We need a tethered seabed crawler for our marine survey group: a machine on four swinging track flippers, with cameras and laser scanners that show the operator everything around it. It will work on rough bottom down to 80 m. The first season is on land, though, so the cameras and scanners only have to stand spray for now. We already own them: 29 mm square cameras with 185-degree fisheye lenses, and 270-degree scanners with a 62 mm square base. Use as many as you need. We'll build two crawlers a year. This is a premium product: a lost dive costs us more than a dear part.

It has to go through our container door and stand on the deck rack, so at most 950 mm wide, 1,200 mm long with the flippers stretched out and 950 mm high on its tracks. Keep it under 80 kg in air without payload. It carries 5 kg of extra equipment on top. I want 40 mm of room under the belly in normal driving. When it gets stuck on a rock it should stand up on its flippers and lift the belly to at least 180 mm. It should climb a 30-degree bank, do at least 0.2 m/s, and stay where it is when the power fails or someone hits the stop button. In the sea it must sit on the bottom by itself and not float off.

Our tether is 100 m long and 20 mm thick, with an aramid strength layer. It brings 48 V and up to 1 kW, two stop circuits and an optical fibre. Expect it to pull forward on the crawler with 700 N when it snags. Everything lives in salt water, and we service it ourselves on deck.

The designer's answer:

**What the flippers must lift**

I budget 60 kg. Adding up the pieces gives an estimate of 68.9 kg, plus 1.9 kg of oil, before cables. With the payload I therefore calculate with 75.8 kg, or 744 N.

Standing up sets the flipper's length. A quarter of the weight on each tip, with 172 mm between pivot and tip wheel, takes 186 N × 0.172 m = 32 N m. If only two tips carry, it is 64 N m. A 212 mm flipper would take 39 N m on four tips, above the 35 N m I rate the drive for. Below about 140 mm the belly would not reach 180 mm. So I take 172 mm, with a peak of 70 N m.

On a 30-degree bank each track pushes 744 × 0.5 / 4 = 93 N. At 90 mm radius over the lugs that is 8.4 N m.

**Two drives on one axis**

Each flipper needs a swing and an endless track drive about the same axis. Motors inside the flipper would need no transmission, but a gear motor with brake and servo drive is at least 182 mm long, the flipper is 52 mm wide inside, and its wires would cross a turning joint. I put the motors in the frame, in tubes that lie across it. No wire then crosses a driven joint.

A plain 2:1 gear pair over the track drive's 170 mm would need a wheel of 113 mm radius on an axle only 90 mm above the ground. I use toothed belts of 8 mm pitch, 20 mm wide, outside the side plates. The track belt turns a pulley keyed to the axle. The swing belt turns a hollow pulley that runs on the same axle and carries the flipper.

The motors are 48 V, 90 W units giving 0.27 N m. For the track, 50:1 in the gearhead and 2:1 in the belt give 0.27 × 100 × 0.75 = 20 N m peak; I rate it at 10. For the swing, 300:1 and 2:1 give more than the flipper may see, so the servo drive limits it to 70 N m. A slip clutch on the pinion lets go at 40 N m, or 80 at the flipper, when a tip hits a rock. The belt then pulls 40 / 0.0306 = 1,310 N of the 1,400 N allowed. That margin is thin. Before release the clutch must be shown to slip between 35 and 42 N m, new and worn, or the belt made wider.

The axle is worst loaded at its outer bearing, where it is 25 mm thick with an 18 mm bore. I add the slipping swing belt (1,310 N at 60 mm), the tip force (465 N at 113 mm) and the track belt with its brake holding (785 N at 33 mm). That makes 157 N m on 1,120 mm³, or 140 MPa. A sideways shove of 370 N on a lowered tip, 250 mm below the axle, would add 93 N m. If it came while the clutch slipped, the axle would see 223 MPa. That could bend one of 316, which yields at about 205, so I turn it from duplex 1.4462, which yields at about 450 MPa and costs more.

**Keeping the sea out**

Dry motor tubes would put 8 bar across every shaft seal at 80 m. I fill the motor tubes and axle housings with oil and let compensators hold it 0.3 bar over the sea, so the lip seals see the same at any depth. From 2 to 60 °C the tubes' 1.9 l grow by 1.9 × 58 × 0.0007 = 0.077 l; their compensator has 0.3 l. All rolling bearings run in this oil. The flipper and tip wheels run on filled PPS bushes, which the sea lubricates.

Boards and contactors need dry space. A flat box wall 120 mm wide and 2.5 mm thick would see 0.5 × 1 MPa × (120/2.5)² = 1,150 MPa at the tether's full length. A round tube of that wall sees about 25 MPa. I use two 6061 tubes of 120 mm bore, closed by lids with two O-rings each. I estimate that they buckle at 42 bar.

Chassis, frame and drives are joined bare metal to bare metal, and the tube couplings through the screens of their motor leads, with zinc anodes on the cross members and housing lids.

**Frame, floats and weight on the bed**

At two machines a year I want no tooling where stock will do. The frame, 440 × 690 mm, is welded from 6063 square tube, 25 × 2 mm and for the two bearers 20 × 1.5 mm, left open to flood and drain. The chassis below it is laser-cut 6061 plate, with 8 mm side plates that carry axles and motor tubes. Most sheet parts are 5052, cut and, where needed, bent; round parts are turned. The exception is the track, pressed in natural rubber over a woven aramid band. A bought belt with bolted lugs would avoid the mould, but I want the drive ribs, guide rib and lugs in one piece.

The four float boxes hold about 41 l. Filled with 160 kg/m³ foam they would lift about 36 kg. I fit only 13.8 l, which lifts 12 kg and leaves the crawler an estimated 15 kg heavy without its land cover. Full floats would add 24 kg of lift and take it off the bottom.

The tether's termination pulls on a block that hooks behind the front rail, so a forward snag presses on the rail. The pull is 14 mm above the rail and tips the block, which puts 700 × 14 / 12.5 = 784 N on its three M5 bolts. Between the two bearers, 238 mm apart, 700 N gives 42 N m and about 42 MPa in the drilled rail. 6063 keeps about 65 MPa beside a weld.

**Seeing all round**

One camera on a mast would be blind beside its own tracks and would use up the height. I put a fisheye camera on each cover corner, tilting from 20 to 60 degrees down, and a scanner on each sloping roof face. The 47-degree slope brings each scan plane to the ground about 0.75 m out from the frame. The cover is 3 mm polycarbonate, routed and solvent-cemented. It keeps spray off the boxes inside it and nothing more; cameras and scanners stand outside.

**Power, leads and hoses**

The tether's 48 V passes two contactors in series, one per stop circuit, and then a fuse for each pair of motor tubes. Eight motors at 2.3 A take 883 W, and about 105 W of electronics and sensors bring it to 988 W. Each motor carries its own servo drive, so a pair needs one cable with only 48 V and CAN. Four oil hoses run from each compensator's manifold. Every pair of tubes and every axle housing has a bleed screw on top.

**Assembly and service**

The belly plate, side members and lower housing come first, then one pair of side plates and the cross members. The welded frame is lowered on, the motor tubes slide through from the open side, and the other side plates close it. Pulleys, belts and flippers go on from outside. The tubes slide in slots to tension the belts and are locked with a spanner behind the pinions, where the gap is at least 5 mm. The floats and the cover go on last. For service a housing leaves through the belly; two jack screws push its lid off once it is vented.

**Check against the brief**

- Width: met, 822 mm over the hub caps.
- Length, flippers out: met, 1,063 mm.
- Height: met, 855 mm over the scanners.
- Mass under 80 kg: 70.8 kg estimated with oil but without cables, lifting points and belt guards, to be weighed. It is well over my own 60 kg budget.
- Payload 5 kg: met on land. Even together with the 2.7 kg computer in the middle of the cover floor, on the 138 mm between the floats' flat tops, it would give a 100 mm strip only about 17 MPa. Free floor is left at the rear, where four M5 screws, 60 × 70 mm apart, take the payload over the 84 mm slot between the floats. Their nuts are reached through the slot's open end. So far back, the payload adds about 1 N m to the lift of each rear flipper, or 2.5 N m if only one rear tip carries. At sea this floor stays ashore with the cover, so the payload needs another seat there.
- Belly room 40 mm: met, at least 46 mm under the bolt heads. Beside the tracks the side plates hang to 38 mm and the swing pulleys to 26 mm, so stones can strike there; the belt guards must shield the pulleys. The belly plate carries the whole weight on a stone at its middle, and also under one edge, where a rock is often met first. There 744 N, between screws 496 mm apart in the side members, gives 92 N m. In 3 mm sheet with 22 mm flanges, a flange and 40 mm of the plate beside it would see about 240 MPa, and 5052 yields at about 190. I therefore make the plate 4 mm thick with 26 mm flanges, which brings it down to about 133 MPa.
- Belly lifted to 180 mm: met for height, at least 204 mm on the tips; the torque is to be checked once the finished crawler has been weighed. The lift takes 32 of the rated 35 N m with the weight evenly shared, and 33 at the rear with the payload there. The cables and other missing parts are still to add, so that margin is thin; the peak is 70.
- 30-degree bank: not shown for a long climb. With all four tracks sharing equally it takes 8.4 of 10 N m, before the tracks' own friction, but the slope shifts weight to the rear. If the rear pair has to do all the work it needs 16.7 N m a track, which is under the 20 N m peak but can't be kept up. Each pair's share and the motors' heating have to be worked out before release. Grip is to be tested.
- Speed 0.2 m/s: met, 32 rpm gives 0.25 m/s on the track's straight run.
- Holding without power: met for torque; grip on a bank is to be tested. The brakes hold 40 N m a track against 8.4, and the flippers up to their clutches' 80 against 66.5 with the payload at the rear. The stop button opens both contactors, which closes the same brakes.
- 80 m depth: to be pressure-tested. The cover and its sensors must stay ashore, so the crawler has no eyes in the sea until a wet set exists.
- Sitting on the bed: to be tested. At 15 kg, grip against tether drag will be modest. The drag in your currents has to be worked out, and foam taken out if the tracks can't hold it.
- Tether pull 700 N: met forward at the anchor, but at 15 kg the crawler will be dragged or tipped long before that. Whether you can live with that is still to be asked; if not, it needs a ground anchor.
- Hoisting on deck: missed. I haven't designed for hoisting the crawler by its tether. Someone on deck will try it and could be hit when it drops, so before release the frame needs lifting points and a sling that clears the cover, worked out and proof-loaded for the crawler with payload and trapped water.
- Supply 1 kW: tight, 988 W by calculation with all eight motors at full load; to be measured. If it is over, the drives need a common current limit.
- All-round view: four lenses of 185 degrees overlap; the picture close to the tracks is to be tested.
- Spray on land: not shown for the cameras and scanners. Nothing in the model shields them or their plugs, so their sealing has to be checked, and any that lack it need spray housings.
- Salt water: anodes and seals are to be proved in service. The open belts will pick up sand and need rinsing.
- Fingers kept out of the belts: missed. On land the open belts can draw them in, so before release they need fixed guards that can be rinsed through; the room for these beside the swinging flippers has to be worked out.
- Two a year: met without tooling except the track mould. Cost is not worked out.

The model lacks the lifting points and sling, the belt guards, and a payload seat for the sea.

design.py (build123d, millimetres) builds the pieces and their assembly, and ends with product, the parts list, where each made piece names the folder of its shop programs. Its other words: bodies: what moves as one, the first standing still; joins: how the copies of a body hold; joints: a tree, each at 0 in the pose drawn; stops: copies that meet at the end of a range; couples: gears, screws, belts and cables; rolls: how it runs on the floor; cables: drawn only; order: each copy with the way it comes from, and how far; show: about six seconds of the product at work; along: threaded on before the wire is fixed; yearly: how many are made in a year; spec: the ratings, loads, sizes and flows of such a product; drives: what moves each axis; tools: tool points with their payload. Part 1 of 5:

FILE: design.py
"""Tethered seabed crawler: four swinging track flippers under a frame with floats and a surround-view sensor cover.

x runs across the machine, y along it (the tether leaves at -y, the front), z up. Sizes of the running gear are those
of the corner at +x, +y; the other three corners are its mirror images and use the same pieces.
"""
import math

from build123d import *


def polar(radius, degrees, centre=(0, 0)):
    return centre[0] + radius * math.cos(math.radians(degrees)), centre[1] + radius * math.sin(math.radians(degrees))


def bolt_circle(diameter, count, start=0, centre=(0, 0)):
    return [polar(diameter / 2, start + 360 * k / count, centre) for k in range(count)]


def row(count, pitch, middle=0):
    return [middle + (k - (count - 1) / 2) * pitch for k in range(count)]


def both(*values):
    return [side * v for v in values for side in (-1, 1)]


def pitch_radius(teeth, pitch):
    return teeth * pitch / (2 * math.pi)


def centres(length, large, small):
    """Distance between two wheels of these pitch radii in a belt of this length."""
    distance = length / 2
    for _ in range(20):
        lean = math.asin((large - small) / distance)
        distance = (length - math.pi * (large + small) - 2 * lean * (large - small)) / (2 * math.cos(lean))
    return distance


# Threads: ISO metric
PITCH = {3: 0.5, 4: 0.7, 5: 0.8, 6: 1.0, 8: 1.25, 12: 1.5}
CLEAR = {3: 3.4, 4: 4.5, 5: 5.5, 6: 6.6, 8: 9}
RUN_OUT = 3  # pitches of drilled hole under a blind thread
EDGE = 0.5  # lead-in chamfer of turned pieces
EDGE_BREAK, THIN_EDGE_BREAK = 0.3, 0.2  # on open cut edges of plates and tubes, and of the floats' skins
LEAD_IN = 20  # degrees, at the mouth of a bore that takes an O-ring: ISO 3601-2
PLAY = 0.04  # slip fit, taken off the shaft
TIGHT = 0.01  # seat of a bearing ring that is pressed in

# White frame; its tubes stay open, to flood and drain
FRAME_W, FRAME_L = 440, 690
TUBE, TUBE_WALL = 25, 2
LOW_Z, TOP_Z = 175, 418  # underside of the lower rails, top of the upper rails
RECESS = 100  # between the middle posts
POST_X, END_Y, MID_Y = (FRAME_W - TUBE) / 2, (FRAME_L - TUBE) / 2, (RECESS + TUBE) / 2
LOW_RAIL_Z, TOP_RAIL_Z = LOW_Z + TUBE / 2, TOP_Z - TUBE / 2
BAY_Y, BAY_L = (END_Y + MID_Y) / 2, (FRAME_L - RECESS) / 2  # middle and length of each half of the upper frame
RIG_HOLE = 4.5  # rows of holes for tying on equipment; they drain the tubes too
POST_HOLES = row(8, 25, 319.5)
TOP_RAIL_HOLES, LOW_RAIL_HOLES = row(7, 31), row(10, 62)
BEARER, BEARER_WALL, BEARER_L, BEARER_X = 20, 1.5, 674, 119
STRAP_L, STRAP_H, STRAP_Z = 155, 26, POST_HOLES[5]
SLEEVES = {5: (8, 1.2), 6: (10, 1.5)}  # by thread: diameter and wall of the welded sleeve through which a bolt clamps a tube
TAPPED_SLEEVE_D, TAPPED_SLEEVE_THREAD = 10, 14  # welded in where no hand reaches a nut
SLEEVE_L, SLEEVE_PLAY, RAIL_DRAINS = TUBE - TUBE_WALL, 0.2, both(60)
GUSSET_R, GUSSET_TOE = 10, 2
SHEET = 3  # straps, brackets and flipper plates

# Floats
SLOT = 84
FLOAT_W, FLOAT_H, FLOAT_T, FLOAT_R = (FRAME_W - SLOT) / 2, 200, 1, 5
FLOAT_X = (FRAME_W + SLOT) / 4
FLOAT_LAP, WALL_GAP = 22, 0.3  # the hood laps over the rails; gap round the walls
RIVET, RIVET_HOLE, RIVET_Z = 3.2, 3.3, 180
END_RIVETS, SIDE_RIVETS = row(3, 66), row(3, 114)
FRONT_WALL_HOLES = [(138, RIVET_Z), (138, 86), (SIDE_RIVETS[-1], 86)]
TRAY_FLANGE, TRAY_RELIEF, TRAY_WINDOW, TRAY_CORNER = 28, 1.5, (125, 245), 15
ARCH_R, ARCH_Y = 70, 62.5  # room for a thruster
# The cores leave the robot about 15 kg heavy in the sea, which its tracks need to grip; full floats would lift it off the bed
CORE_L, CORE_H, CORE_Z = 280, 70, 92
CLINCH_HOLE, CLINCH_Y = 5.4, both(95)
FLOAT_BOLT_X = 77
TAB_X, TAB_L, TAB_W, TAB_H = 170, 88, 22, 14
TAB_WING, TAB_WING_L, TAB_BOLTS, TAB_STUDS = 48, 10, both(17), both(37)

# Tether anchor
ANCHOR_X, ANCHOR_D, ANCHOR_H, ANCHOR_BOLTS = (-33, 40), 40, 25, row(3, 27)
TETHER_D, TETHER_X, WHIP_D, WHIP_X, TETHER_UP = 20, 20, 8, -16, 14
TERMINATION, NECK_D, COLLAR = (34, 160), 22, (26, 6)  # diameter and length of its body behind the block, and of its collar before it
CABLE_SLOTS = [(TETHER_X, NECK_D), (WHIP_X, WHIP_D + 0.5)]
KEEPER_SCREWS, KEEPER_THREAD = [(x, y) for x in (-1.5, 35.5) for y in row(2, 22, ANCHOR_D / 2)], 11
GUARD_T, GUARD_THREAD, GUARD_SCREWS = 5, 8, [(8, TETHER_UP), (22, TETHER_UP)]
GUARD = [(0, 3), (ANCHOR_D, 3), (ANCHOR_D, 30), (95, 40), (95, 50), (0, 79)]

# Flipper and track
PIVOT_Y, PIVOT_Z, FLIPPER_ANGLE = 280, 90, 78
PIVOT = (PIVOT_Y, PIVOT_Z)
SWING_RANGE = (-90, 120)  # from pointing outward
RIB_PITCH, RIB_R, TRACK_RIBS, SPROCKET_TEETH = 13, 2.5, 60, 36
TRACK_W, TRACK_IN, TRACK_OUT = 50, 1.5, 2.5  # width; the band's thickness inside and outside the pitch line
CARCASS_W, CARCASS_T = 36, 1  # woven band on the pitch line, which carries the pull
BAND_RESTS, BAND_REST_W = 12, 1  # lands on the mould's core, on which the band lies; they leave grooves between the ribs
KEEL_ROOT, KEEL_TOP, KEEL_H, KEEL_PLAY = 10, 6, 6, 0.5  # guide rib inside the track, profile K10; it runs in grooves of both wheels and guides
KEEL_SLOT, KEEL_DEPTH = KEEL_ROOT + 2 * KEEL_PLAY, KEEL_H + KEEL_PLAY
ROOT_R, TIP_R = pitch_radius(SPROCKET_TEETH, RIB_PITCH), 64
FLIPPER_L = centres(TRACK_RIBS * RIB_PITCH, ROOT_R, TIP_R)
TREADS = 3  # repeats of two blocks and twelve chevrons
BLOCK_PITCH, BLOCK = 46, (17, 12, 13)  # root, top, height
CHEVRONS, CHEVRON_PITCH, CHEVRON, CHEVRON_SWEEP = 12, 14, (4.2, 2, 11.5), 5  # they point fore and aft in threes
PLATE_ROOT_R, PLATE_TIP_R, FLIPPER_GAP = 75, 65, 52
STAY_D, STAY_THREAD, STAYS = 8, 11, [(66, 57), (120, 54)]
PIN_D, PIN_SCREW, PIN_THREAD, PIN_SLOT = 12, 6, 20, 5
PIN_RELIEF = 8  # plain bore before each of the pin's threads, in which its screw stretches
PIN_TEETH, PIN_TOOTH_DEPTH = 36, 0.4  # radial serration of 90 degrees on each end of the pin
GUIDE_W, GUIDE_OVER, GUIDE_CORNER, GUIDE_HOLE, GUIDE_SLOT = 18, 7.5, 4, 8.2, 3.5
WHEEL_W, WHEEL_WEB, WHEEL_RIM, WHEEL_RING = 49, 6, 5, 21  # the ring is the width that lies under the guide groove
IDLER_HUB, GROOVE_W = 28, 5.6
SPROCKET_HUB_D, SPROCKET_FLANGE, SPROCKET_PCD, SPROCKET_SCREWS, SPROCKET_HOLE = 34, (56, 6), 45, 6, 5.1
SPROCKET_R, IDLER_R = ROOT_R - TRACK_IN, TIP_R - TRACK_IN - RIB_R
MUD_HOLES, SPROCKET_MUD, IDLER_MUD = 6, (88, 28), (68, 25)  # circle and diameter
IDLER_BUSH, HUB_BUSH = (12, 14, 12, 20, 1), (25, 28, 16.5, 35, 1.5)  # bore, outside, length, flange and its thickness; the sea lubricates them
BUSH_TIGHT, END_FLOAT = 0.06, 0.2
CAP_D, CAP_H, CAP_PILOT, CAP_PCD, CAP_SCREWS, CAP_SINK = 65, 25, 47, 55, 6, (6, 3.5)
CAP_FLOOR, CAP_DRAIN, CAP_DRAIN_ANGLE = 4, 4, 210

# Belt stages: HTD 8M, 20 wide
HTD, HTD_W, HTD_BACK, HTD_LAND = 8, 20, 1.55, 0.69
HTD_TOOTH, HTD_GROOVE = (4.8, 3.2), (5.4, 3.5)  # width, depth
SWING_TEETH, SWING_BELT_TEETH, SWING_BELT_ANGLE = (48, 24), 95, 123
TRACK_TEETH, TRACK_BELT_TEETH, TRACK_BELT_ANGLE = (40, 20), 73, 124
SWING_RADII, TRACK_RADII = ([pitch_radius(n, HTD) for n in teeth] for teeth in (SWING_TEETH, TRACK_TEETH))
SWING_C, TRACK_C = centres(SWING_BELT_TEETH * HTD, *SWING_RADII), centres(TRACK_BELT_TEETH * HTD, *TRACK_RADII)
SWING_MOTOR, TRACK_MOTOR = polar(SWING_C, SWING_BELT_ANGLE, PIVOT), polar(TRACK_C, TRACK_BELT_ANGLE, PIVOT)
PULLEY_FACE, PULLEY_FLANGE, PULLEY_LIP, PULLEY_BOSS = 22, 2, 4, 38
PULLEY_W = PULLEY_FACE + 2 * PULLEY_FLANGE
# A drive tube is slid along its belts to tension them, and is then locked by its noses' hexagon screws with a spanner behind the pinions
SLACK_OFF, SWING_TAKE_UP, TRACK_TAKE_UP, SPANNER_GAP = 1.25, 2, 1.25, 5  # a tube's travel toward the pivot, and away from it
KEY_ANGLE = FLIPPER_ANGLE + 10  # where the axle's keys stand

# Bearings and seals: bore, outside, width
B6005, B6903, NA4903 = (25, 47, 12), (17, 30, 7), (17, 30, 13)
AXLE_SEAL, NOSE_SEAL, SWING_SEAL = (25, 40, 7), (17, 28, 7), (17, 30, 7)  # their lips face the oil, which stands 0.3 bar over the sea
RING_CORD, RING_DEPTH, RING_GROOVE = 2, 1.55, 2.8  # O-ring grooves to ISO 3601-2
BIG_CORD, BIG_DEPTH, BIG_GROOVE = 3.53, 2.8, 4.8

# Stations along x
SIDE_X, SIDE_T = 252, 8
SIDE_OUT = SIDE_X + SIDE_T
BELT_GAP = 1  # between the two belts' pulleys
TRACK_PULLEY_X = SIDE_OUT + 3
INNER_BELT_X = TRACK_PULLEY_X + 1 + PULLEY_W / 2
SWING_PULLEY_X = INNER_BELT_X + PULLEY_W / 2 + BELT_GAP
OUTER_BELT_X = SWING_PULLEY_X + PULLEY_W / 2
FLIPPER_X = 328  # inner face of the inner plate
TRACK_X = FLIPPER_X + SHEET + FLIPPER_GAP / 2
OUTER_PLATE_X = FLIPPER_X + SHEET + FLIPPER_GAP
AXLE_BEARING_X = (188, 238)
# The axle's end screw clamps track pulley, long spacer, sprocket hub and spacer, all of metal; the flipper's bushes run on the spacers
HUB_BUSH_X = [(SWING_PULLEY_X, -1), (FLIPPER_X + SHEET, 1), (OUTER_PLATE_X, -1)]  # where each flange seats, and the way it faces
LONG_SPACER_X, SPROCKET_HUB_X, SPACER_X = (x + facing * (HUB_BUSH[4] + END_FLOAT) for x, facing in HUB_BUSH_X)
STACK_END_X = OUTER_PLATE_X + HUB_BUSH[2] - HUB_BUSH[4]

# Axle and its housing
AXLE_D, AXLE_COLLAR, AXLE_THREAD, AXLE_SHORT, AXLE_HOLLOW, AXLE_CENTRE = 20, 30, 20, 0.5, (18, 62), 9
KEY_W, KEY_DEPTH, HUB_KEYWAY, PULLEY_SEAT = 6, 3.5, 2.8, 22  # DIN 6885
AXLE_KEYS = [(TRACK_PULLEY_X + PULLEY_W / 2, 20, PULLEY_SEAT), (TRACK_X, 32, AXLE_D)]  # middle, length, seat
WASHER_D, WASHER_T = 24.5, 3
COVER_T, COVER_SPIGOT, COVER_PCD, COVER_RECESS, COVER_BLEED = 5, 7, 54, 40, 17.5
HOUSING_X = AXLE_BEARING_X[0] - COVER_SPIGOT
BEARING_FLOAT = 0.2  # end play of the two outer rings between the cover and the housing's shoulder
HOUSING_D, HOUSING_FLANGE, HOUSING_PILOT, HOUSING_PCD, COVER_THREAD = 60, 82, 52, 70, 8
HOUSING_WAIST = (53, 22, 32)  # between the bearings' seats: diameter, start and length
HUB_D, HUB_PILOT, HUB_PCD, HUB_SCREWS, HUB_THREAD = 84, 50, 70, 6, 11
SWING_RECESSES, TRACK_RECESS = [(36, 108, 19), (36, 58, 30)], (PULLEY_BOSS, 87, 19)  # they face each other: inner and outer diameter, depth
TRACK_POCKETS = (6, 62, 20)  # through the track pulley's web: count, circle, diameter
MAGNET_D, MAGNET_W, MAGNET_X = 100, 7, SWING_PULLEY_X + PULLEY_FLANGE + PULLEY_FACE
READER_ANGLE, READER_POSTS, READER_LEAD, READER_T = 192, [(80, -10), (80, 10)], 104, 6
LEAD_HOLE = 28  # passes the reader's plug; a slit grommet fills it

# Black chassis
SIDE_INNER_Y, SIDE_TOP, SIDE_NECK, SIDE_KNEE_Z, SIDE_FOOT_R, SIDE_CORNER = 90, 323, (208, 273), 150, 52, 6
TIE_D, TIE_THREAD, TIE_BARS = 8, 11, [(188, 299), (150, 211)]
MEMBER_L, MEMBER_Z, MEMBER_SCREWS = 330, (56, 160), [(106, 72), (106, 144), (150, 108)]
MEMBER_TAPER = (47, 40)  # of its ends, behind the side plates
MEMBER_WINDOW, MEMBER_WINDOW_Y = 46, 115  # amid the screws of each end
OVAL, OVAL_PITCH = (24, 28), 41
MEMBER_OVALS = [(y, z) for y in row(4, OVAL_PITCH) for z in (92, 136)]
BELLY_L, BELLY_SCREWS, BELLY_THREAD, BELLY_FLANGE = 176, row(4, 48), 11, (480, 26)  # its flanges' length and height
BELLY_T = 4  # with these flanges, either edge bears the whole weight on a stone
BELLY_DRAIN, BELLY_DRAINS = 10, [(x, y) for x in row(5, 110) for y in both(45)]
CROSS_Y, CROSS_T, CROSS_END_Z, CROSS_LOW_Z, CROSS_DROP = 322, 6, 132, 105, (150, 125)
CROSS_OVALS, CROSS_OVAL_Z, CROSS_STUDS = row(5, OVAL_PITCH, OVAL_PITCH), 155, [(-102, 141), (-85, 141), (-75, 155)]
CROSS_SLOTS, CROSS_SLOT, CROSS_SLOT_Z = row(8, 30), (8, 14), 122
BLOCK_W, BLOCK_D, BLOCK_H = 32, 20, 42
BLOCK_Z = CROSS_END_Z + BLOCK_H / 2
BLOCK_SCREWS, BLOCK_THREAD, BLOCK_SIDE_THREAD = [(u, v) for u in both(8) for v in both(14)], 12, 14
LUG_X, LUG_W, LUG_T, LUG_DROP, LUG_BOLTS, LUG_THREAD = 173, 46, 10, 27, both(13), 12
# Threads and the faces under screws, lugs and anodes are masked and stay bare, so that chassis, frame and drives are one conductor
# with the anodes; each coupling is bonded to it by the screens of its motor leads, and each housing lid has an anode of its own
ANODE_X, ANODE_Z, ANODE = -125, 153, (44, 12, 10)

# Drive tubes
DRIVE_D, DRIVE_BORE, DRIVE_SEAT, SPIGOT_L = 60, 55, 56, 12
NOSE_FLANGE_L, NOSE_PILOT, NOSE_PCD, NOSE_THREAD = 14, 35, 48, 10
NOSE_X = SIDE_X - NOSE_FLANGE_L - SPIGOT_L
NOSE_L = SIDE_OUT - NOSE_X
COUPLING_L, COUPLING_BORE, COUPLING_MOUTH, COUPLING_FLAT, COUPLING_FLAT_L, COUPLING_OIL = 50, 40, (48, 15), 27, 44, -16
AIR_GROOVE, BLEED_FLAT, BLEED_FLAT_L = (6, 23.8), 29, 16  # along the top of the coupling's bore, to its bleed screw: width and reach
DRIVE_END_PLAY = 0.2  # the tubes float on their O-rings
DRIVE_TUBE_L = SIDE_X - NOSE_FLANGE_L - COUPLING_L / 2 - DRIVE_END_PLAY
GEAR_D, GEAR_PCD, GEAR_THREAD, GEAR_SINK, GEAR_SEAL = 52, 44, 10, (8, 5.5), (4.5, 7, 1)
SWING_GEAR_L, TRACK_GEAR_L, SWING_RATIO, TRACK_RATIO = 92, 78, 300, 50
MOTOR_D, MOTOR_L, BRAKE_L, ENCODER_D, ENCODER_L, ROTOR_D, CARRIER_Z = 40, 58, 22, 30, 10, 6, -20
SERVO_D, SERVO_L, SERVO_PLUG = 36, 14, (9, 5, 6)  # the plug's diameter, and its length inside and outside the drive
# The swing belt pulls 1310 N before the clutch slips: 2.4 kN on the needle bearing next to it (C0 16 kN), and 1.1 kN on the 6903 (2 kN)
SWING_NOSE_L, SWING_NOSE_BORE = SWING_PULLEY_X - 5 - NOSE_X, 26
NEEDLE_Z = SWING_NOSE_L - SWING_SEAL[2] - NA4903[2]
SWING_BEARING_Z, TRACK_BEARING_Z = 4, NOSE_L - NOSE_SEAL[2] - B6903[2]  # where the 6903 begins
PILOT_GAP = 0.3  # a gearhead holds its own shaft endways; its pilot stops short of the 6903 and lets the oil by
SWING_SNOUT_L, TRACK_SNOUT_L = SWING_BEARING_Z - PILOT_GAP, TRACK_BEARING_Z - PILOT_GAP
OIL_WAY_W, OIL_WAY_DEPTH = 6, 2  # across a nose's back and along the pilot: oil goes in below to bearings and seal, and air leaves above
OUTPUT_D, OUTPUT_KEY = 15, (5, 3)  # key: width and depth
CLUTCH_SLEEVE, CLUTCH_DISH, CLUTCH_WEB = 26, 48, (7, 13)  # the web's two faces, from the pinion's inner side
CLUTCH_KEY, PINION_KEY = (301, 25), (274, 16)  # middle and length
SWING_SHOULDER_X, TRACK_SHOULDER_X = NOSE_X + SWING_NOSE_L + 1, SIDE_OUT + SPANNER_GAP
SWING_END_X, TRACK_END_X = SWING_PULLEY_X + PULLEY_W - 1, INNER_BELT_X + 7
# The needle bearing's inner ring has no shoulder, and is bonded on with retaining compound
SWING_JOURNALS = [(B6903[0], SWING_BEARING_Z + B6903[2] + 1), (NA4903[0] - PLAY, SWING_SHOULDER_X - NOSE_X)]
TRACK_JOURNALS = [(B6903[0], TRACK_SHOULDER_X - NOSE_X)]

# Oil. The axle housings hold 0.26 l and have the small compensator, with 40 ml of stroke. The drive tubes hold 1.9 l and have the large
# one, with 300 ml: 77 go from 2 to 60 degrees, and 100 for air that stays. Each is filled at its manifold until its bleed screws run clear.
CAN_D, CAN_H, CAN_AT = 70, 24, (188, -115, 321)
SHELF_L, SHELF_SCREWS, SHELF_BOLTS, SHELF_DROP = 66, both(14), (270, 294), 62
TANK_D, TANK_H, TANK_OUT, TANK_SCREWS, TANK_HOLE = 76, 140, 50, [(0, y) for y in both(28)], 26  # in the rear slot
MANIFOLD_L, MANIFOLD_BARBS, BARB_REACH = 45, (15, 32), 19

# Electronics housings
POD_D, POD_BORE, POD_SEAT, POD_L, POD_REACH = 128, 120, 121, 350, 88
POD_WAIST, POD_LAND, POD_RAMP = 125, 40, 3  # the wall between its ends buckles at 42 bar; the tether reaches 10
LID_D, LID_T, LID_SPIGOT, LID_RECESS, LID_FLOOR = 150, 8, 18, 106, 12
ROD, ROD_PCD, ROD_L, PORTS = 5, 138, 385, row(4, 24)
RODS = bolt_circle(ROD_PCD, 6)
JACKS, VENT_AT = bolt_circle(127, 2, 30), (0, 19)  # two M5 screws over the tube's wall push a lid off, once it is vented
LID_ANODE, LID_ANODE_SINK, LID_ANODE_AT, LID_ANODE_THREAD = (16, 10), (8, 4), (0, -32), 7.5
LID_X = POD_L / 2 + LID_T
POD_Z = (MEMBER_Z[0] + POD_REACH, TOP_Z - TUBE - POD_REACH)  # power, control
BRACKET_W, BRACKET_LEG, BRACKET_FOOT, BRACKET_BOLT_X = 150, 38, 33, 165
SHELF_T, SHELF_DOWN, SHELF_SIZE, SHELF_RIM = 2, 20, (326, 108), 12  # board tray
TONGUE, TONGUE_SCREWS, TONGUE_THREAD = (20, 56, 22), [(y, -14) for y in both(18)], 7
TRAY_NOSE = (12, 95.6, 4)  # length, width and lead-in of the tray's far end, which rests in the other lid
SHELF_WINDOW = (92, 72, 8)  # under the board
BOARD, BOARD_X, BOARD_HOLE, STANDOFF_D, STANDOFF_L = (120, 96, 1.6), 88, 3.2, 4.2, 8
BOARD_HOLES = [(x, y) for x in both(55) for y in both(42)]
POWER_PLUGS = {"tether": (-48, 0), "contactors": (-2, 0), "precharge": (-36, -38), "shunt": (12, -20), "sensors": (-30, 38), "logic": (28, 39),
               **{f"drives {k + 1}": (50, y) for k, y in enumerate(row(4, 16))}}
CONTROL_PLUGS = {"logic": (48, 24), "can": (48, 6), "serial": (48, -10), "inertial": (48, -27), "converter": (40, 38), "leak": (-50, 0), "lower leak": (-50, 14),
                 **{f"angle {k + 1}": (x, y) for k, (y, x) in enumerate((y, x) for y in both(38) for x in (-30, 22))}}
MODULE, CONTACTOR, MODULE_SCREWS = (40, 48, 22), (40, 48, 42), both(15)
MODULE_HOLES = [(0, v) for v in MODULE_SCREWS]
MODULES = [(x, y) for x in row(2, 43, 194) for y in both(25)]
HARNESS, HARNESS_AT, HARNESS_PLUG = (24, 48, 24), (262, 0), (16, 40, 12, 8)  # where the left lid's leads plug into the tray; the plug's size and its depth in the socket
HARNESS_PLUG_Z = 15
PROBE, PROBES_AT = (14, 8, 4), [(0, -44), (0, -47)]  # leak probes, low on a lid's floor in each housing; the upper one lies under the tray's tongue
SOCKET_H, PLUG_H, PLUG_REACH = 11, 18, 20  # face of the socket, axis and tail of its angled plug

# Clear cover, as fitted for trials on land: it keeps off spray, and what it carries is not pressure-proof
PANE = 3
PANE_LAND = 0.6  # blunts a mitre of under 45 degrees, whose feather edge would tear out
FLOOR_Z = TOP_Z + FLOAT_H
SKIRT_Z, CORNER_Z, EAVES_Z, ROOF_Z = FLOOR_Z + PANE, 680, 732, 812
ROOF_RUN, SHOULDER, END_MIDDLE, SIDE_MIDDLE = 75, 67, 176, 140
ROOF_PITCH = math.degrees(math.atan2(ROOF_Z - EAVES_Z, ROOF_RUN))
FACET_PITCH = math.degrees(math.atan2(EAVES_Z - CORNER_Z, SHOULDER / math.sqrt(2)))
RIDGE = SHOULDER * (ROOF_Z - CORNER_Z) / (EAVES_Z - CORNER_Z) - ROOF_RUN  # from the corner to a roof's upper end
CLEAT, CLEAT_SCREWS, CLEAT_LEAD_IN, CLEAT_PLAY = (60, 14, 16), both(20), (4, 30), 0.3  # the lead-in's height and angle
GROMMET_HOLE, GROMMET_BORE, TWIN_BORE, GROMMET_LIP = 16, 5, 9, (2.5, 1, 2)  # the holes pass an RJ45 plug; the width of the outer and inner lip, and their thickness
CAMERA_LEADS, SCANNER_LEAD_IN = (121, 246), 16
TRUNK_LEADS = [(176, y) for y in row(2, 24, -20)]  # through the floor, over the side recess
SCANNER, SCANNER_UP, SCANNER_HOLES = 62, 57, bolt_circle(40 * math.sqrt(2), 4, 45)
SCANNER_PLATE_T = 5
CAMERA, CAMERA_L, CAMERA_UP = 29, 32, 45
CAMERA_PITCH, CAMERA_RANGE = 54, (20, 60)  # degrees down
CLEVIS_L, CLEVIS_W, CLEVIS_FLOOR, CLEVIS_R, CLEVIS_SCREWS = 36, 24, 3, 6, both(12)
TILT_H = 9
FOOT_L, FOOT_W, FOOT_TOP, FOOT_SCREWS, FOOT_SEAT, FOOT_SINK = 28, 18, 7, both(9), 3.5, 6
CLEVIS_SLOT, TILT_HOLE = FOOT_W + 0.1, 4.1
SWITCH, SWITCH_AT = (140, 100, 40), (0, -255)
COMPUTER, COMPUTER_AT = (200, 160, 100), (40, 0)
CONVERTER, CONVERTER_AT = (90, 140, 28), (145, 205)
FUSE_BOX, FUSE_BOX_AT = (50, 70, 36), (101, -235)
SWITCH_SCREWS, COMPUTER_SCREWS = [(0, y) for y in both(30)], [(x, 0) for x in both(70)]
PAYLOAD_Y = 265
PAYLOAD_SCREWS = [(x, y) for x in both(30) for y in row(2, 70, PAYLOAD_Y)]  # over the rear slot, where their nuts can be reached

UP = (Align.CENTER, Align.CENTER, Align.MIN)
DOWN = (Align.CENTER, Align.CENTER, Align.MAX)


# Features


def face_at(origin, normal):
    return Location(Plane(origin, z_dir=normal))


def drill(places, diameter, depth):
    """Holes that run down from each place."""
    with Locations(*places):
        Cylinder(diameter / 2, depth, align=DOWN, mode=Mode.SUBTRACT)


def tap(places, thread, depth):
    """Blind tapped holes."""
    drill(places, thread, depth)
    drill(places, thread - PITCH[thread], depth + RUN_OUT * PITCH[thread])


def on_top(points, z):
    return [(x, y, z) for x, y in points]


def from_below(points, z):
    return [face_at((x, y, z), (0, 0, -1)) for x, y in points]


def stepped(steps, edge=EDGE, bore=False, mouth=0):
    """Points (radius, z) along steps (diameter, up to z) from z = 0, with a chamfer on each edge that stands out; mouth: the length of a bore's lead-ins."""
    points, start, way = [], 0, -1 if bore else 1
    for k, (diameter, end) in enumerate(steps):
        radius, sizes = diameter / 2, []
        for other in (k - 1, k + 1):
            rise = way * (radius - steps[other][0] / 2) if 0 <= other < len(steps) else math.inf
            size = min(edge, 0.4 * rise) if rise > 0 and radius else 0
            sizes.append((mouth * math.tan(math.radians(LEAD_IN)), mouth) if mouth and rise == math.inf else (size, size))
        (across_0, along_0), (across_1, along_1) = sizes
        points += [(radius - way * across_0, start)] + [(radius, start + along_0)] * bool(along_0)
        points += [(radius, end - along_1)] * bool(along_1) + [(radius - way * across_1, end)]
        start = end
    return points


def section(outside, inside=None, grooves=(), edge=EDGE, at=0, mouth=0):
    """Half section of a turned piece along z, from z = at. Grooves: (bottom diameter, from z, width)."""
    inside = inside or [(0, outside[-1][1])]
    with BuildSketch(Plane.XZ.shift_origin((0, 0, at))) as half:
        Polygon(*stepped(outside, edge), *stepped(inside, edge, True, mouth)[::-1], align=None)
        for bottom, start, width in grooves:
            with Locations((bottom / 2, start)):
                Rectangle(bottom, width, align=Align.MIN, mode=Mode.SUBTRACT)
    return half.sketch


def angle_section(plane, corner, leg_u, leg_v, thickness):
    """Section of a bent angle: the outer corner, the signed length of each leg; inside radius of one thickness."""
    (u, v), du, dv = corner, math.copysign(thickness, leg_u), math.copysign(thickness, leg_v)
    with BuildSketch(plane) as angle:
        with BuildLine():
            FilletPolyline((u + leg_u, v), (u, v), (u, v + leg_v), radius=2 * thickness)
            FilletPolyline((u + leg_u, v + dv), (u + du, v + dv), (u + du, v + leg_v), radius=thickness)
            Line((u + leg_u, v), (u + leg_u, v + dv))
            Line((u, v + leg_v), (u + du, v + leg_v))
        make_face()
    return angle.sketch


def channel_section(plane, width, base, leg, thickness, radius):
    """Section of a bent channel: outer width, the height of its outer base, the signed length of its legs."""
    half, lift = width / 2, math.copysign(thickness, leg)
    with BuildSketch(plane) as channel:
        with BuildLine():
            for u, v, r in ((half, base, radius + thickness), (half - thickness, base + lift, radius)):
                FilletPolyline((-u, base + leg), (-u, v), (u, v), (u, base + leg), radius=r)
            for side in (-1, 1):
                Line((side * half, base + leg), (side * (half - thickness), base + leg))
        make_face()
    return channel.sketch


def cut_edges(sheet, thickness):
    """Where the two faces of a bent sheet meet its rim."""
    rim = sheet.faces().filter_by(lambda face: 2 * face.area / face.outer_wire().length < thickness)
    return rim.edges() & (sheet.faces() - rim).edges()


def loop_outline(large, small, distance):
    """The face inside a belt round two circles, the large one at the origin and the small one along x."""
    leave = 90 - math.degrees(math.asin((large - small) / distance))
    root, tip = polar(large, leave), polar(small, leave, (distance, 0))
    with BuildSketch() as loop:
        with BuildLine():
            ThreePointArc(root, (-large, 0), (root[0], -root[1]))
            Line((root[0], -root[1]), (tip[0], -tip[1]))
            ThreePointArc((tip[0], -tip[1]), (distance + small, 0), tip)
            Line(tip, root)
        make_face()
    return loop.sketch


def along_loop(s, large, small, distance):
    """The place s along a belt's pitch line, from the back of the large wheel toward -y; its x points outward."""
    wrap = math.pi / 2 + math.asin((large - small) / distance)
    run = distance * math.sin(wrap)
    half = large * wrap + run + small * (math.pi - wrap)
    s = (s + half) % (2 * half) - half
    way, s = math.copysign(1, s), abs(s)
    straight = min(max(s - large * wrap, 0), run)
    turn = min(s / large, wrap) + max(s - large * wrap - run, 0) / small
    radius = large + (small - large) * straight / run
    x, y = distance * straight / run - radius * math.cos(turn), -radius * math.sin(turn)
    return Location((x, way * y, 0), (0, 0, way * (180 + math.degrees(turn))))


def grooves(radius, count, width, depth, start=0):
    """Round-bottomed tooth grooves in a rim."""
    with BuildSketch() as teeth:
        with PolarLocations(radius, count, start):
            SlotOverall(2 * depth, width) if 2 * depth > width else Circle(width / 2)
    return teeth.sketch


def keyway(width, reach):
    """A hub's keyway to DIN 6885, toward +x."""
    Box(reach, width, 1000, align=(Align.MIN, Align.CENTER, Align.CENTER), mode=Mode.SUBTRACT)


def tube_section(plane, size=TUBE, wall=TUBE_WALL):
    with BuildSketch(plane) as tube:
        Rectangle(size, size)
        Rectangle(size - 2 * wall, size - 2 * wall, mode=Mode.SUBTRACT)
    return tube.sketch


def across(points, normal):
    """Places for holes through both walls of a frame tube."""
    return [face_at(Vector(p) + Vector(normal) * TUBE / 2, normal) for p in points]


def sleeved(points, side, thread=5, tapped=False):
    """Bolt holes through a frame tube; on this side they take a sleeve, which bears on the far wall. Its seam is dressed flush."""
    drill(across(points, side), CLEAR[thread], TUBE)
    drill(across(points, side), (TAPPED_SLEEVE_D if tapped else SLEEVES[thread][0]) + SLEEVE_PLAY, SLEEVE_L)


X, Y, Z = (1, 0, 0), (0, 1, 0), (0, 0, 1)

# White frame


def make_corner_post():
    with BuildPart() as post:
        extrude(tube_section(Plane.XY), amount=TOP_Z - LOW_Z)
        drill(across([(0, 0, z - LOW_Z) for z in POST_HOLES], X), RIG_HOLE, TUBE)
    return post.part


def make_middle_post():
    foot = LOW_Z + TUBE
    with BuildPart() as post:
        extrude(tube_section(Plane.XY), amount=TOP_Z - foot)
        drill(across([(0, 0, z - foot) for z in POST_HOLES], X), RIG_HOLE, TUBE)
        sleeved([(0, 0, STRAP_Z - foot)], (-1, 0, 0), 6)
        sleeved([(0, 0, z - foot) for z in SHELF_BOLTS], Y)
    return post.part


def make_lower_side_rail():
    with BuildPart() as rail:
        extrude(tube_section(Plane.XZ), amount=FRAME_L / 2 - TUBE, both=True)
        drill(across([(0, y, 0) for y in LOW_RAIL_HOLES], X), RIG_HOLE, TUBE)
        drill(across([(0, y, 0) for y in both(MID_Y)], Z), RIG_HOLE, TUBE)  # drain the rail and the middle posts on it
    return rail.part


def make_upper_side_rail():
    with BuildPart() as rail:
        extrude(tube_section(Plane.XZ), amount=BAY_L / 2 - TUBE, both=True)
        drill(across([(0, y, 0) for y in TOP_RAIL_HOLES], X), RIG_HOLE, TUBE)
        drill(across([(0, y, 0) for y in RAIL_DRAINS], (0, 0, -1)), RIG_HOLE, TUBE_WALL)
    return rail.part


def make_lower_cross_rail():
    with BuildPart() as rail:
        extrude(tube_section(Plane.YZ), amount=FRAME_W / 2 - TUBE, both=True)
        sleeved([(x + u, 0, 0) for x in both(LUG_X) for u in LUG_BOLTS], Z)
        drill(across([(x, 0, 0) for x in RAIL_DRAINS], (0, 0, -1)), RIG_HOLE, TUBE_WALL)
    return rail.part


def make_upper_cross_rail():
    """Its y points under the floats."""
    with BuildPart() as rail:
        extrude(tube_section(Plane.YZ), amount=FRAME_W / 2 - TUBE, both=True)
        sleeved([(x, 0, 0) for x in both(FLOAT_BOLT_X, *[TAB_X + u for u in TAB_BOLTS])], Y, tapped=True)
        sleeved([(x, 0, 0) for x in ANCHOR_BOLTS], (0, -1, 0))
        sleeved([(x, 0, 0) for x in both(BRACKET_BOLT_X)], Z, tapped=True)
        drill(across([(x, 0, 0) for x in RAIL_DRAINS], (0, 0, -1)), RIG_HOLE, TUBE_WALL)
    return rail.part


def make_bearer():
    with BuildPart() as bearer:
        extrude(tube_section(Plane.XZ, BEARER, BEARER_WALL), amount=BEARER_L / 2, both=True)
        chamfer(bearer.faces().filter_by(Axis.Y).edges(), EDGE_BREAK)  # filed after sawing
    return bearer.part


def sleeve(thread):
    diameter, wall = SLEEVES[thread]
    with BuildPart() as tube:
        Cylinder(diameter / 2, SLEEVE_L, align=DOWN)
        drill([(0, 0, 0)], diameter - 2 * wall, SLEEVE_L)
    return tube.part


def make_frame_sleeve():
    return sleeve(5)


def make_strap_sleeve():
    return sleeve(6)


def make_tapped_sleeve():
    """Its tapped end, on z = 0, bears on the wall that the screw comes through."""
    with BuildPart() as rod:
        revolve(section([(TAPPED_SLEEVE_D, SLEEVE_L)]), Axis.Z)
        tap(from_below([(0, 0)], 0), 5, TAPPED_SLEEVE_THREAD)
    return rod.part


def make_gusset():
    """Rounds a corner of the frame, flush with its outer face."""
    leg = GUSSET_R + GUSSET_TOE
    with BuildPart() as gusset:
        with BuildSketch():
            Rectangle(leg, leg, align=Align.MIN)
            with Locations((leg, leg)):
                Circle(GUSSET_R, mode=Mode.SUBTRACT)
        extrude(amount=SHEET / 2, both=True)
    return gusset.part


def make_strap():
    with BuildPart() as strap:
        with BuildSketch():
            RectangleRounded(STRAP_L, STRAP_H, 6)
        extrude(amount=SHEET)
        drill(on_top([(x, 0) for x in both(MID_Y)], SHEET), CLEAR[6], SHEET)
    return strap.part


def make_tether_block():
    """Sits on the front rail, with a lip behind it; the origin is on the rail's upper front edge. The termination's shoulder pulls on its back."""
    left, right = ANCHOR_X
    with BuildPart() as block:
        with BuildSketch(Plane.YZ.offset(left)):
            Polygon((0, 0), (TUBE, 0), (TUBE, -TUBE), (ANCHOR_D, -TUBE), (ANCHOR_D, ANCHOR_H), (0, ANCHOR_H), align=None)
        extrude(amount=right - left)
        for x, width in CABLE_SLOTS:
            drill([face_at((x, ANCHOR_D, TETHER_UP), Y)], width, ANCHOR_D)
            with Locations((x, ANCHOR_D / 2, TETHER_UP)):
                Box(width, ANCHOR_D, ANCHOR_H, align=UP, mode=Mode.SUBTRACT)
        drill([face_at((x, ANCHOR_D, -TUBE / 2), Y) for x in ANCHOR_BOLTS], 5, ANCHOR_D - TUBE)
        tap([face_at((left, y, z), (-1, 0, 0)) for y, z in GUARD_SCREWS], 4, GUARD_THREAD)
        tap(on_top(KEEPER_SCREWS, ANCHOR_H), 4, KEEPER_THREAD)
    return block.part


def make_tether_keeper():
    """Shuts the block's two slots."""
    left, right = ANCHOR_X
    with BuildPart() as keeper:
        with BuildSketch():
            with Locations((left, 0)):
                RectangleRounded(right - left, ANCHOR_D, 2, align=Align.MIN)
        extrude(amount=SHEET)
        drill(on_top(KEEPER_SCREWS, SHEET), CLEAR[4], SHEET)
    return keeper.part


def make_tether_guard():
    with BuildPart() as guard:
        with BuildSketch() as outline:
            Polygon(*GUARD, align=None)
            fillet(outline.vertices(), 3)
        extrude(amount=GUARD_T)
        drill(on_top(GUARD_SCREWS, GUARD_T), CLEAR[4], GUARD_T)
    return guard.part


def make_compensator_shelf():
    """The origin is on the post's face, level with the shelf's top."""
    with BuildPart() as shelf:
        extrude(angle_section(Plane.YZ, (0, 0), -SHELF_L, -SHELF_DROP, SHEET), amount=TUBE / 2, both=True)
        drill([(0, CAN_AT[1] + MID_Y + TUBE / 2 + v, 0) for v in SHELF_SCREWS], CLEAR[4], SHEET)
        drill([face_at((0, 0, z - CAN_AT[2]), Y) for z in SHELF_BOLTS], CLEAR[5], SHEET)
    return shelf.part


def make_oil_bracket():
    """The origin is on the rail's upper edge; y points along the rear slot."""
    with BuildPart() as bracket:
        extrude(angle_section(Plane.YZ, (0, 0), TANK_OUT + TANK_D / 2, -TUBE, SHEET), amount=TANK_D / 2, both=True)
        drill([(0, TANK_OUT, 0)], TANK_HOLE, SHEET)
        drill([(x, TANK_OUT + y, 0) for x, y in TANK_SCREWS], CLEAR[4], SHEET)
        drill([face_at((x, SHEET, -TUBE / 2), Y) for x in ANCHOR_BOLTS[::2]], CLEAR[5], SHEET)
    return bracket.part


# Floats: the origin is the middle of the float, on top of the frame


def make_float_hood():
    length = BAY_L + 2 * FLOAT_T
    bolts = [x - FLOAT_X for x in (FLOAT_BOLT_X, *[TAB_X + u for u in TAB_BOLTS])]
    with BuildPart() as hood:
        extrude(channel_section(Plane.YZ, length, FLOAT_H, -FLOAT_H - FLOAT_LAP, FLOAT_T, FLOAT_R), amount=FLOAT_W / 2, both=True)
        chamfer(cut_edges(hood, FLOAT_T), THIN_EDGE_BREAK)  # brushed on the blank
        drill([face_at((x, length / 2, RIVET_Z), Y) for x in END_RIVETS], RIVET_HOLE, length)
        drill([face_at((x, length / 2, -TUBE / 2), Y) for x in bolts], CLEAR[5], length)
        drill([(0, y, FLOAT_H) for y in CLINCH_Y], CLINCH_HOLE, FLOAT_T)
    return hood.part


def make_float_tray():
    """Lies under the hood's top; hood and walls are riveted to its four flanges."""
    width, top, corner = FLOAT_W - 2 * FLOAT_T, FLOAT_H - FLOAT_T, FLOAT_R + FLOAT_T + TRAY_RELIEF
    with BuildPart() as tray:
        extrude(channel_section(Plane.YZ, BAY_L, top, -TRAY_FLANGE, FLOAT_T, FLOAT_R), amount=width / 2 - corner, both=True)
        extrude(channel_section(Plane.XZ, width, top, -TRAY_FLANGE, FLOAT_T, FLOAT_R), amount=BAY_L / 2 - corner, both=True)
        with BuildSketch(Plane.XY.offset(top)):
            RectangleRounded(*TRAY_WINDOW, TRAY_CORNER)
        extrude(amount=-FLOAT_T, mode=Mode.SUBTRACT)
        drill([face_at((x, BAY_L / 2, RIVET_Z), Y) for x in END_RIVETS], RIVET_HOLE, BAY_L)
        drill([face_at((width / 2, y, RIVET_Z), X) for y in SIDE_RIVETS], RIVET_HOLE, width)
    return tray.part


def wall_outline():
    with BuildSketch() as wall:
        Rectangle(BAY_L - 2 * WALL_GAP, FLOAT_H - FLOAT_T - WALL_GAP, align=(Align.CENTER, Align.MIN))
        fillet(wall.vertices().group_by(Axis.Y)[-1], FLOAT_R)
        with Locations(*[(x, RIVET_Z) for x in SIDE_RIVETS]):
            Circle(RIVET_HOLE / 2, mode=Mode.SUBTRACT)
    return wall.sketch


def make_outer_float_wall():
    with BuildPart() as wall:
        extrude(wall_outline(), amount=FLOAT_T / 2, both=True)
    return wall.part


def make_front_float_wall():
    with BuildPart() as wall:
        extrude(wall_outline(), amount=FLOAT_T / 2, both=True)
        drill(on_top(FRONT_WALL_HOLES, FLOAT_T / 2), RIVET_HOLE, FLOAT_T)
    return wall.part


def make_inner_float_wall():
    with BuildPart() as wall:
        extrude(wall_outline(), amount=FLOAT_T / 2, both=True)
        drill([(ARCH_Y, 0, FLOAT_T / 2)], 2 * ARCH_R, FLOAT_T)
    return wall.part


def make_float_core():
    """Rigid cross-linked PVC foam, 160 kg/m3, which bears 30 bar."""
    with BuildPart() as core:
        Box(FLOAT_W - 2 * FLOAT_T, CORE_L, CORE_H, align=UP)
    return core.part


def make_body_tab():
    wing = [(TAB_W / 2, -TAB_L / 2), (TAB_WING / 2, -TAB_WING_L / 2), (TAB_WING / 2, TAB_WING_L / 2), (TAB_W / 2, TAB_L / 2)]
    with BuildPart() as tab:
        with BuildSketch():
            Polygon(*wing, *[(-x, -y) for x, y in wing], align=None)
        extrude(amount=SHEET)
        Box(TAB_W, TAB_L, TAB_H, align=UP)
        drill([(x, 0, SHEET) for x in TAB_BOLTS], CLEAR[5], SHEET)
        drill([(0, y, TAB_H) for y in TAB_STUDS], 5, TAB_H)  # for bolting on equipment
    return tab.part


# Black chassis


def on_reader(point):
    """A point of the angle reader, in the side plate's (y, z)."""
    return polar(point[1], READER_ANGLE + 90, polar(point[0], READER_ANGLE, PIVOT))


def about_pivot(points):
    return [(y - PIVOT_Y, z - PIVOT_Z, SIDE_T / 2) for y, z in points]


BLOCK_SIDE_SCREW = (CROSS_Y - BLOCK_D / 2, BLOCK_Z)


def make_side_plate():
    """The origin is on the flipper's pivot, in the middle of the plate."""
    end, foot = PIVOT_Y + SIDE_FOOT_R, PIVOT_Z - SIDE_FOOT_R
    corners = [(SIDE_INNER_Y, foot), (end, foot), (end, SIDE_KNEE_Z), SIDE_NECK, (SIDE_NECK[0], SIDE_TOP), (SIDE_INNER_Y, SIDE_TOP)]
    with BuildPart() as plate:
        with BuildSketch() as outline:
            Polygon(*[p[:2] for p in about_pivot(corners)], align=None)
            square = outline.vertices().sort_by_distance((SIDE_FOOT_R, -SIDE_FOOT_R, 0))
            fillet(square[1:], SIDE_CORNER)
            fillet(outline.vertices().sort_by_distance((SIDE_FOOT_R, -SIDE_FOOT_R, 0))[0], SIDE_FOOT_R)
            for motor, angle, take_up in ((SWING_MOTOR, SWING_BELT_ANGLE, SWING_TAKE_UP), (TRACK_MOTOR, TRACK_BELT_ANGLE, TRACK_TAKE_UP)):
                middle = polar((take_up - SLACK_OFF) / 2, angle, motor)
                for points, width in (([middle], NOSE_PILOT), (bolt_circle(NOSE_PCD, 4, 0, middle), CLEAR[5])):
                    with Locations(*[p[:2] for p in about_pivot(points)]):
                        SlotCenterToCenter(SLACK_OFF + take_up, width, rotation=angle, mode=Mode.SUBTRACT)
        extrude(amount=SIDE_T / 2, both=True)
        drill(about_pivot([PIVOT]), HOUSING_PILOT, SIDE_T)
        drill(about_pivot(TIE_BARS), CLEAR[5], SIDE_T)
        drill(about_pivot(bolt_circle(HOUSING_PCD, 4, 45, PIVOT) + MEMBER_SCREWS + [BLOCK_SIDE_SCREW]), CLEAR[6], SIDE_T)
        drill(about_pivot([on_reader(p) for p in READER_POSTS]), CLEAR[4], SIDE_T)
        drill(about_pivot([on_reader((READER_LEAD, 0))]), LEAD_HOLE, SIDE_T)
    return plate.part


def make_side_member():
    (low, high), (back, rise), half = MEMBER_Z, MEMBER_TAPER, MEMBER_L / 2
    end = [(half - back, 0), (half, rise), (half, high - low - rise), (half - back, high - low)]
    with BuildPart() as member:
        with BuildSketch():
            Polygon(*end, *[(-y, z) for y, z in end[::-1]], align=None)
            with Locations(*[(y, z - low) for y, z in MEMBER_OVALS]):
                SlotOverall(OVAL[1], OVAL[0], rotation=90, mode=Mode.SUBTRACT)
            with Locations(*[(y, (high - low) / 2) for y in both(MEMBER_WINDOW_Y)]):
                Circle(MEMBER_WINDOW / 2, mode=Mode.SUBTRACT)
        extrude(amount=SIDE_T / 2, both=True)
        drill([(side * y, z - low, SIDE_T / 2) for y, z in MEMBER_SCREWS for side in (-1, 1)], 6, SIDE_T)
        tap([face_at((y, 0, 0), (0, -1, 0)) for y in BELLY_SCREWS], 4, BELLY_THREAD)
    return member.part


def make_cross_member():
    """The origin is the middle of its upper edge."""
    half = [(CROSS_DROP[1], CROSS_LOW_Z), (CROSS_DROP[0], CROSS_END_Z), (SIDE_X, CROSS_END_Z), (SIDE_X, LOW_Z)]
    ends = [(side * (SIDE_X - BLOCK_W / 2) + u, BLOCK_Z + v) for side in (-1, 1) for u, v in BLOCK_SCREWS]
    top = lambda points: [(x, z - LOW_Z, CROSS_T) for x, z in points]
    with BuildPart() as member:
        with BuildSketch() as outline:
            Polygon(*[p[:2] for p in top(half + [(-x, z) for x, z in half[::-1]])], align=None)
            fillet(outline.vertices().filter_by_position(Axis.X, -CROSS_DROP[0], CROSS_DROP[0]), 10)
            for places, z, (width, height) in ((CROSS_OVALS, CROSS_OVAL_Z, OVAL), (CROSS_SLOTS, CROSS_SLOT_Z, CROSS_SLOT)):
                with Locations(*[(x, z - LOW_Z) for x in places]):
                    SlotOverall(height, width, rotation=90, mode=Mode.SUBTRACT)
        extrude(amount=CROSS_T)
        drill(top(ends), CLEAR[5], CROSS_T)
        drill(top([(x, LOW_Z - LUG_DROP) for x in both(LUG_X)]), CLEAR[6], CROSS_T)
        drill(top([(ANODE_X, ANODE_Z)] + CROSS_STUDS), 4, CROSS_T)  # tapped, for the anode and for bolting on equipment
    return member.part


def make_corner_block():
    with BuildPart() as block:
        Box(BLOCK_W, BLOCK_H, BLOCK_D, align=DOWN)
        tap(on_top(BLOCK_SCREWS, 0), 5, BLOCK_THREAD)
        tap([face_at((BLOCK_W / 2, 0, -BLOCK_D / 2), X)], 6, BLOCK_SIDE_THREAD)
    return block.part

def make_frame_lug():
    with BuildPart() as lug:
        with BuildSketch() as outline:
            Rectangle(LUG_W, LUG_DROP + LUG_W / 2, align=(Align.CENTER, Align.MAX))
            fillet(outline.vertices().group_by(Axis.Y)[0], 18)
        extrude(amount=LUG_T)
        drill([(0, -LUG_DROP, LUG_T)], CLEAR[6], LUG_T)
        tap([face_at((x, 0, LUG_BOLT_Z), Y) for x in LUG_BOLTS], 5, LUG_THREAD)
    return lug.part


LUG_BOLT_Z = END_Y - CROSS_Y - CROSS_T


def make_belly_plate():
    """A channel between the side members; its flat ends lie under them."""
    (length, height), end = BELLY_FLANGE, SIDE_X + SIDE_T / 4
    with BuildPart() as plate:
        extrude(channel_section(Plane.YZ.offset(-end), BELLY_L, 0, height, BELLY_T, BELLY_T), amount=2 * end, dir=X)
        with GridLocations(2 * end, BELLY_L, 2, 2):
            Box(2 * end - length, 4.5 * BELLY_T, 3 * height, mode=Mode.SUBTRACT)
        drill(on_top(BELLY_DRAINS, BELLY_T), BELLY_DRAIN, BELLY_T)
        chamfer(cut_edges(plate, BELLY_T), EDGE_BREAK)  # brushed on the blank
        drill([(x, y, BELLY_T) for x in both(SIDE_X - SIDE_T / 2) for y in BELLY_SCREWS], CLEAR[4], BELLY_T)
        drill([(x, y, BELLY_T) for x in both(BRACKET_BOLT_X) for y in both(MID_Y)], CLEAR[5], BELLY_T)
    return plate.part


def rod_with_threads(diameter, length, thread, depth):
    with BuildPart() as rod:
        revolve(section([(diameter, length)]), Axis.Z)
        tap([(0, 0, length), *from_below([(0, 0)], 0)], thread, depth)
    return rod.part


def make_tie_bar():
    return rod_with_threads(TIE_D, 2 * SIDE_X, 5, TIE_THREAD)


# Drive tubes. A turned piece is given by its steps (diameter, up to z), from its inboard end.

SPIGOT_D, SPIGOT_GROOVE_D, SPIGOT_LAND = DRIVE_SEAT - 2 * PLAY, DRIVE_SEAT - 2 * RING_DEPTH, 4
NOSE = dict(outside=[(SPIGOT_D, SPIGOT_L), (DRIVE_D, SPIGOT_L + NOSE_FLANGE_L), (NOSE_PILOT - PLAY, NOSE_L)],
            inside=[(B6903[1], NOSE_L - NOSE_SEAL[2]), (NOSE_SEAL[1], NOSE_L)],
            grooves=[(SPIGOT_GROOVE_D, SPIGOT_LAND, RING_GROOVE)])
SWING_NOSE = dict(outside=NOSE["outside"][:2] + [(NOSE_PILOT - PLAY, SWING_NOSE_L)],
                  inside=[(B6903[1], SWING_BEARING_Z + B6903[2]), (SWING_NOSE_BORE, NEEDLE_Z), (NA4903[1] - TIGHT, SWING_NOSE_L)], grooves=NOSE["grooves"])
DRIVE_TUBE = dict(outside=[(DRIVE_D, DRIVE_TUBE_L)],
                  inside=[(DRIVE_SEAT, SPIGOT_L + 1), (DRIVE_BORE, DRIVE_TUBE_L - SPIGOT_L - 1), (DRIVE_SEAT, DRIVE_TUBE_L)], mouth=2)
COUPLING_END = COUPLING_L + 2 * SPIGOT_L
COUPLING = dict(outside=[(SPIGOT_D, SPIGOT_L), (DRIVE_D, SPIGOT_L + COUPLING_L), (SPIGOT_D, COUPLING_END)],
                inside=[COUPLING_MOUTH, (COUPLING_BORE, COUPLING_END - COUPLING_MOUTH[1]), (COUPLING_MOUTH[0], COUPLING_END)],
                grooves=[(SPIGOT_GROOVE_D, z, RING_GROOVE) for z in (SPIGOT_LAND, COUPLING_END - SPIGOT_LAND - RING_GROOVE)])


def motor_nose(steps, bearing_z):
    shoulder = SPIGOT_L + NOSE_FLANGE_L
    with BuildPart() as nose:
        revolve(section(**steps), Axis.Z)
        drill(on_top(bolt_circle(GEAR_PCD, 4, 45), shoulder), CLEAR[4], shoulder)
        drill(on_top(bolt_circle(GEAR_PCD, 4, 45), shoulder), *GEAR_SINK)
        tap(on_top(bolt_circle(NOSE_PCD, 4), shoulder), 5, NOSE_THREAD)
        Box(OIL_WAY_W, DRIVE_D, OIL_WAY_DEPTH, align=UP, mode=Mode.SUBTRACT)
        with BuildSketch():
            SlotCenterToCenter(B6903[1], OIL_WAY_W, rotation=90)
        extrude(amount=bearing_z, mode=Mode.SUBTRACT)
    return nose.part


def make_drive_nose():
    return motor_nose(NOSE, TRACK_BEARING_Z)


def make_swing_nose():
    """Its snout carries a second bearing out to the pinion."""
    return motor_nose(SWING_NOSE, SWING_BEARING_Z)


def make_drive_tube():
    with BuildPart() as tube:
        revolve(section(**DRIVE_TUBE), Axis.Z)
    return tube.part


def make_tube_coupling():
    """Its x points up, to the bleed screw; socket and hose nipple stand on the flat at its side."""
    middle = COUPLING_END / 2
    with BuildPart() as coupling:
        revolve(section(**COUPLING), Axis.Z)
        keyway(*AIR_GROOVE)
        with Locations((0, COUPLING_FLAT, middle)):
            Box(DRIVE_D, DRIVE_D, COUPLING_FLAT_L, align=(Align.CENTER, Align.MIN, Align.CENTER), mode=Mode.SUBTRACT)
        for z, thread in ((0, 12), (COUPLING_OIL, 5)):
            drill([face_at((0, COUPLING_FLAT, middle + z), Y)], thread, COUPLING_FLAT)
        with Locations((BLEED_FLAT, 0, middle)):
            Box(DRIVE_D, DRIVE_D, BLEED_FLAT_L, align=(Align.MIN, Align.CENTER, Align.CENTER), mode=Mode.SUBTRACT)
        drill([face_at((BLEED_FLAT, 0, middle), X)], 4, BLEED_FLAT)
    return coupling.part


# Axle, pulleys and flipper

AXLE_X = AXLE_BEARING_X[0]
AXLE_L = STACK_END_X - AXLE_SHORT - AXLE_X
AXLE = dict(outside=[(B6005[0] + TIGHT, B6005[2]), (AXLE_COLLAR, AXLE_BEARING_X[1] - AXLE_X), (B6005[0] + TIGHT, TRACK_PULLEY_X - AXLE_X),
                     (PULLEY_SEAT, TRACK_PULLEY_X + PULLEY_W - AXLE_SHORT - AXLE_X), (AXLE_D, AXLE_L)], edge=0.3)
HOUSING_L = SIDE_OUT - HOUSING_X
AXLE_HOUSING = dict(outside=[(HOUSING_D, HOUSING_L - 2 * SIDE_T), (HOUSING_FLANGE, HOUSING_L - SIDE_T), (HOUSING_PILOT - PLAY, HOUSING_L)],
                    inside=[(B6005[1], AXLE_BEARING_X[1] + B6005[2] + BEARING_FLOAT - HOUSING_X), (AXLE_SEAL[1], HOUSING_L)], grooves=[HOUSING_WAIST], mouth=1.5)
AXLE_COVER = dict(outside=[(HOUSING_D, COVER_T), (B6005[1] - 2 * PLAY, COVER_T + COVER_SPIGOT)],
                  inside=[(0, COVER_T), (COVER_RECESS, COVER_T + COVER_SPIGOT)],
                  grooves=[(B6005[1] - 2 * RING_DEPTH, COVER_T + 2, RING_GROOVE)])
SPACER, LONG_SPACER = (dict(outside=[(HUB_BUSH[0] - 2 * PLAY, length)], inside=[(AXLE_D + PLAY, length)], edge=0.3)
                       for length in (STACK_END_X - SPACER_X, SPROCKET_HUB_X - LONG_SPACER_X))
END_WASHER = dict(outside=[(WASHER_D, WASHER_T)], inside=[(CLEAR[8], WASHER_T)], edge=0.3)
SWING_RIM, TRACK_RIM = (2 * (radii[0] - HTD_LAND) for radii in (SWING_RADII, TRACK_RADII))
HUB_FACE, BUSH_SEAT = FLIPPER_X - SWING_PULLEY_X, HUB_BUSH[1] - TIGHT
SWING_PULLEY = dict(outside=[(SWING_RIM + 2 * PULLEY_LIP, PULLEY_FLANGE), (SWING_RIM, PULLEY_FLANGE + PULLEY_FACE), (HUB_D - 2 * PLAY, HUB_FACE), (HUB_PILOT - 0.2, HUB_FACE + SHEET)],
                    inside=[(BUSH_SEAT, HUB_FACE + SHEET)], edge=0.3)
TRACK_PULLEY_L = LONG_SPACER_X - TRACK_PULLEY_X
TRACK_PULLEY = dict(outside=[(PULLEY_BOSS, 1), (TRACK_RIM + 2 * PULLEY_LIP, 1 + PULLEY_FLANGE), (TRACK_RIM, PULLEY_W - 1), (PULLEY_BOSS, TRACK_PULLEY_L)],
                    inside=[(PULLEY_SEAT + 0.02, TRACK_PULLEY_L)], edge=0.3)
SPROCKET_HUB_L, SPROCKET_SEAT = SPACER_X - SPROCKET_HUB_X, TRACK_X - WHEEL_WEB / 2 - SPROCKET_HUB_X
SPROCKET_HUB = dict(outside=[(SPROCKET_HUB_D, SPROCKET_SEAT - SPROCKET_FLANGE[1]), (SPROCKET_FLANGE[0], SPROCKET_SEAT), (SPROCKET_HUB_D - 2 * PLAY, SPROCKET_HUB_L)],
                    inside=[(AXLE_D + 0.02, SPROCKET_HUB_L)], edge=0.3)
# A wheel's recess is as wide as the rim allows down to the ring under the guide groove, and narrower from there to the web
RING_DOWN, WEB_DOWN = (WHEEL_W - WHEEL_RING) / 2, (WHEEL_W - WHEEL_WEB) / 2
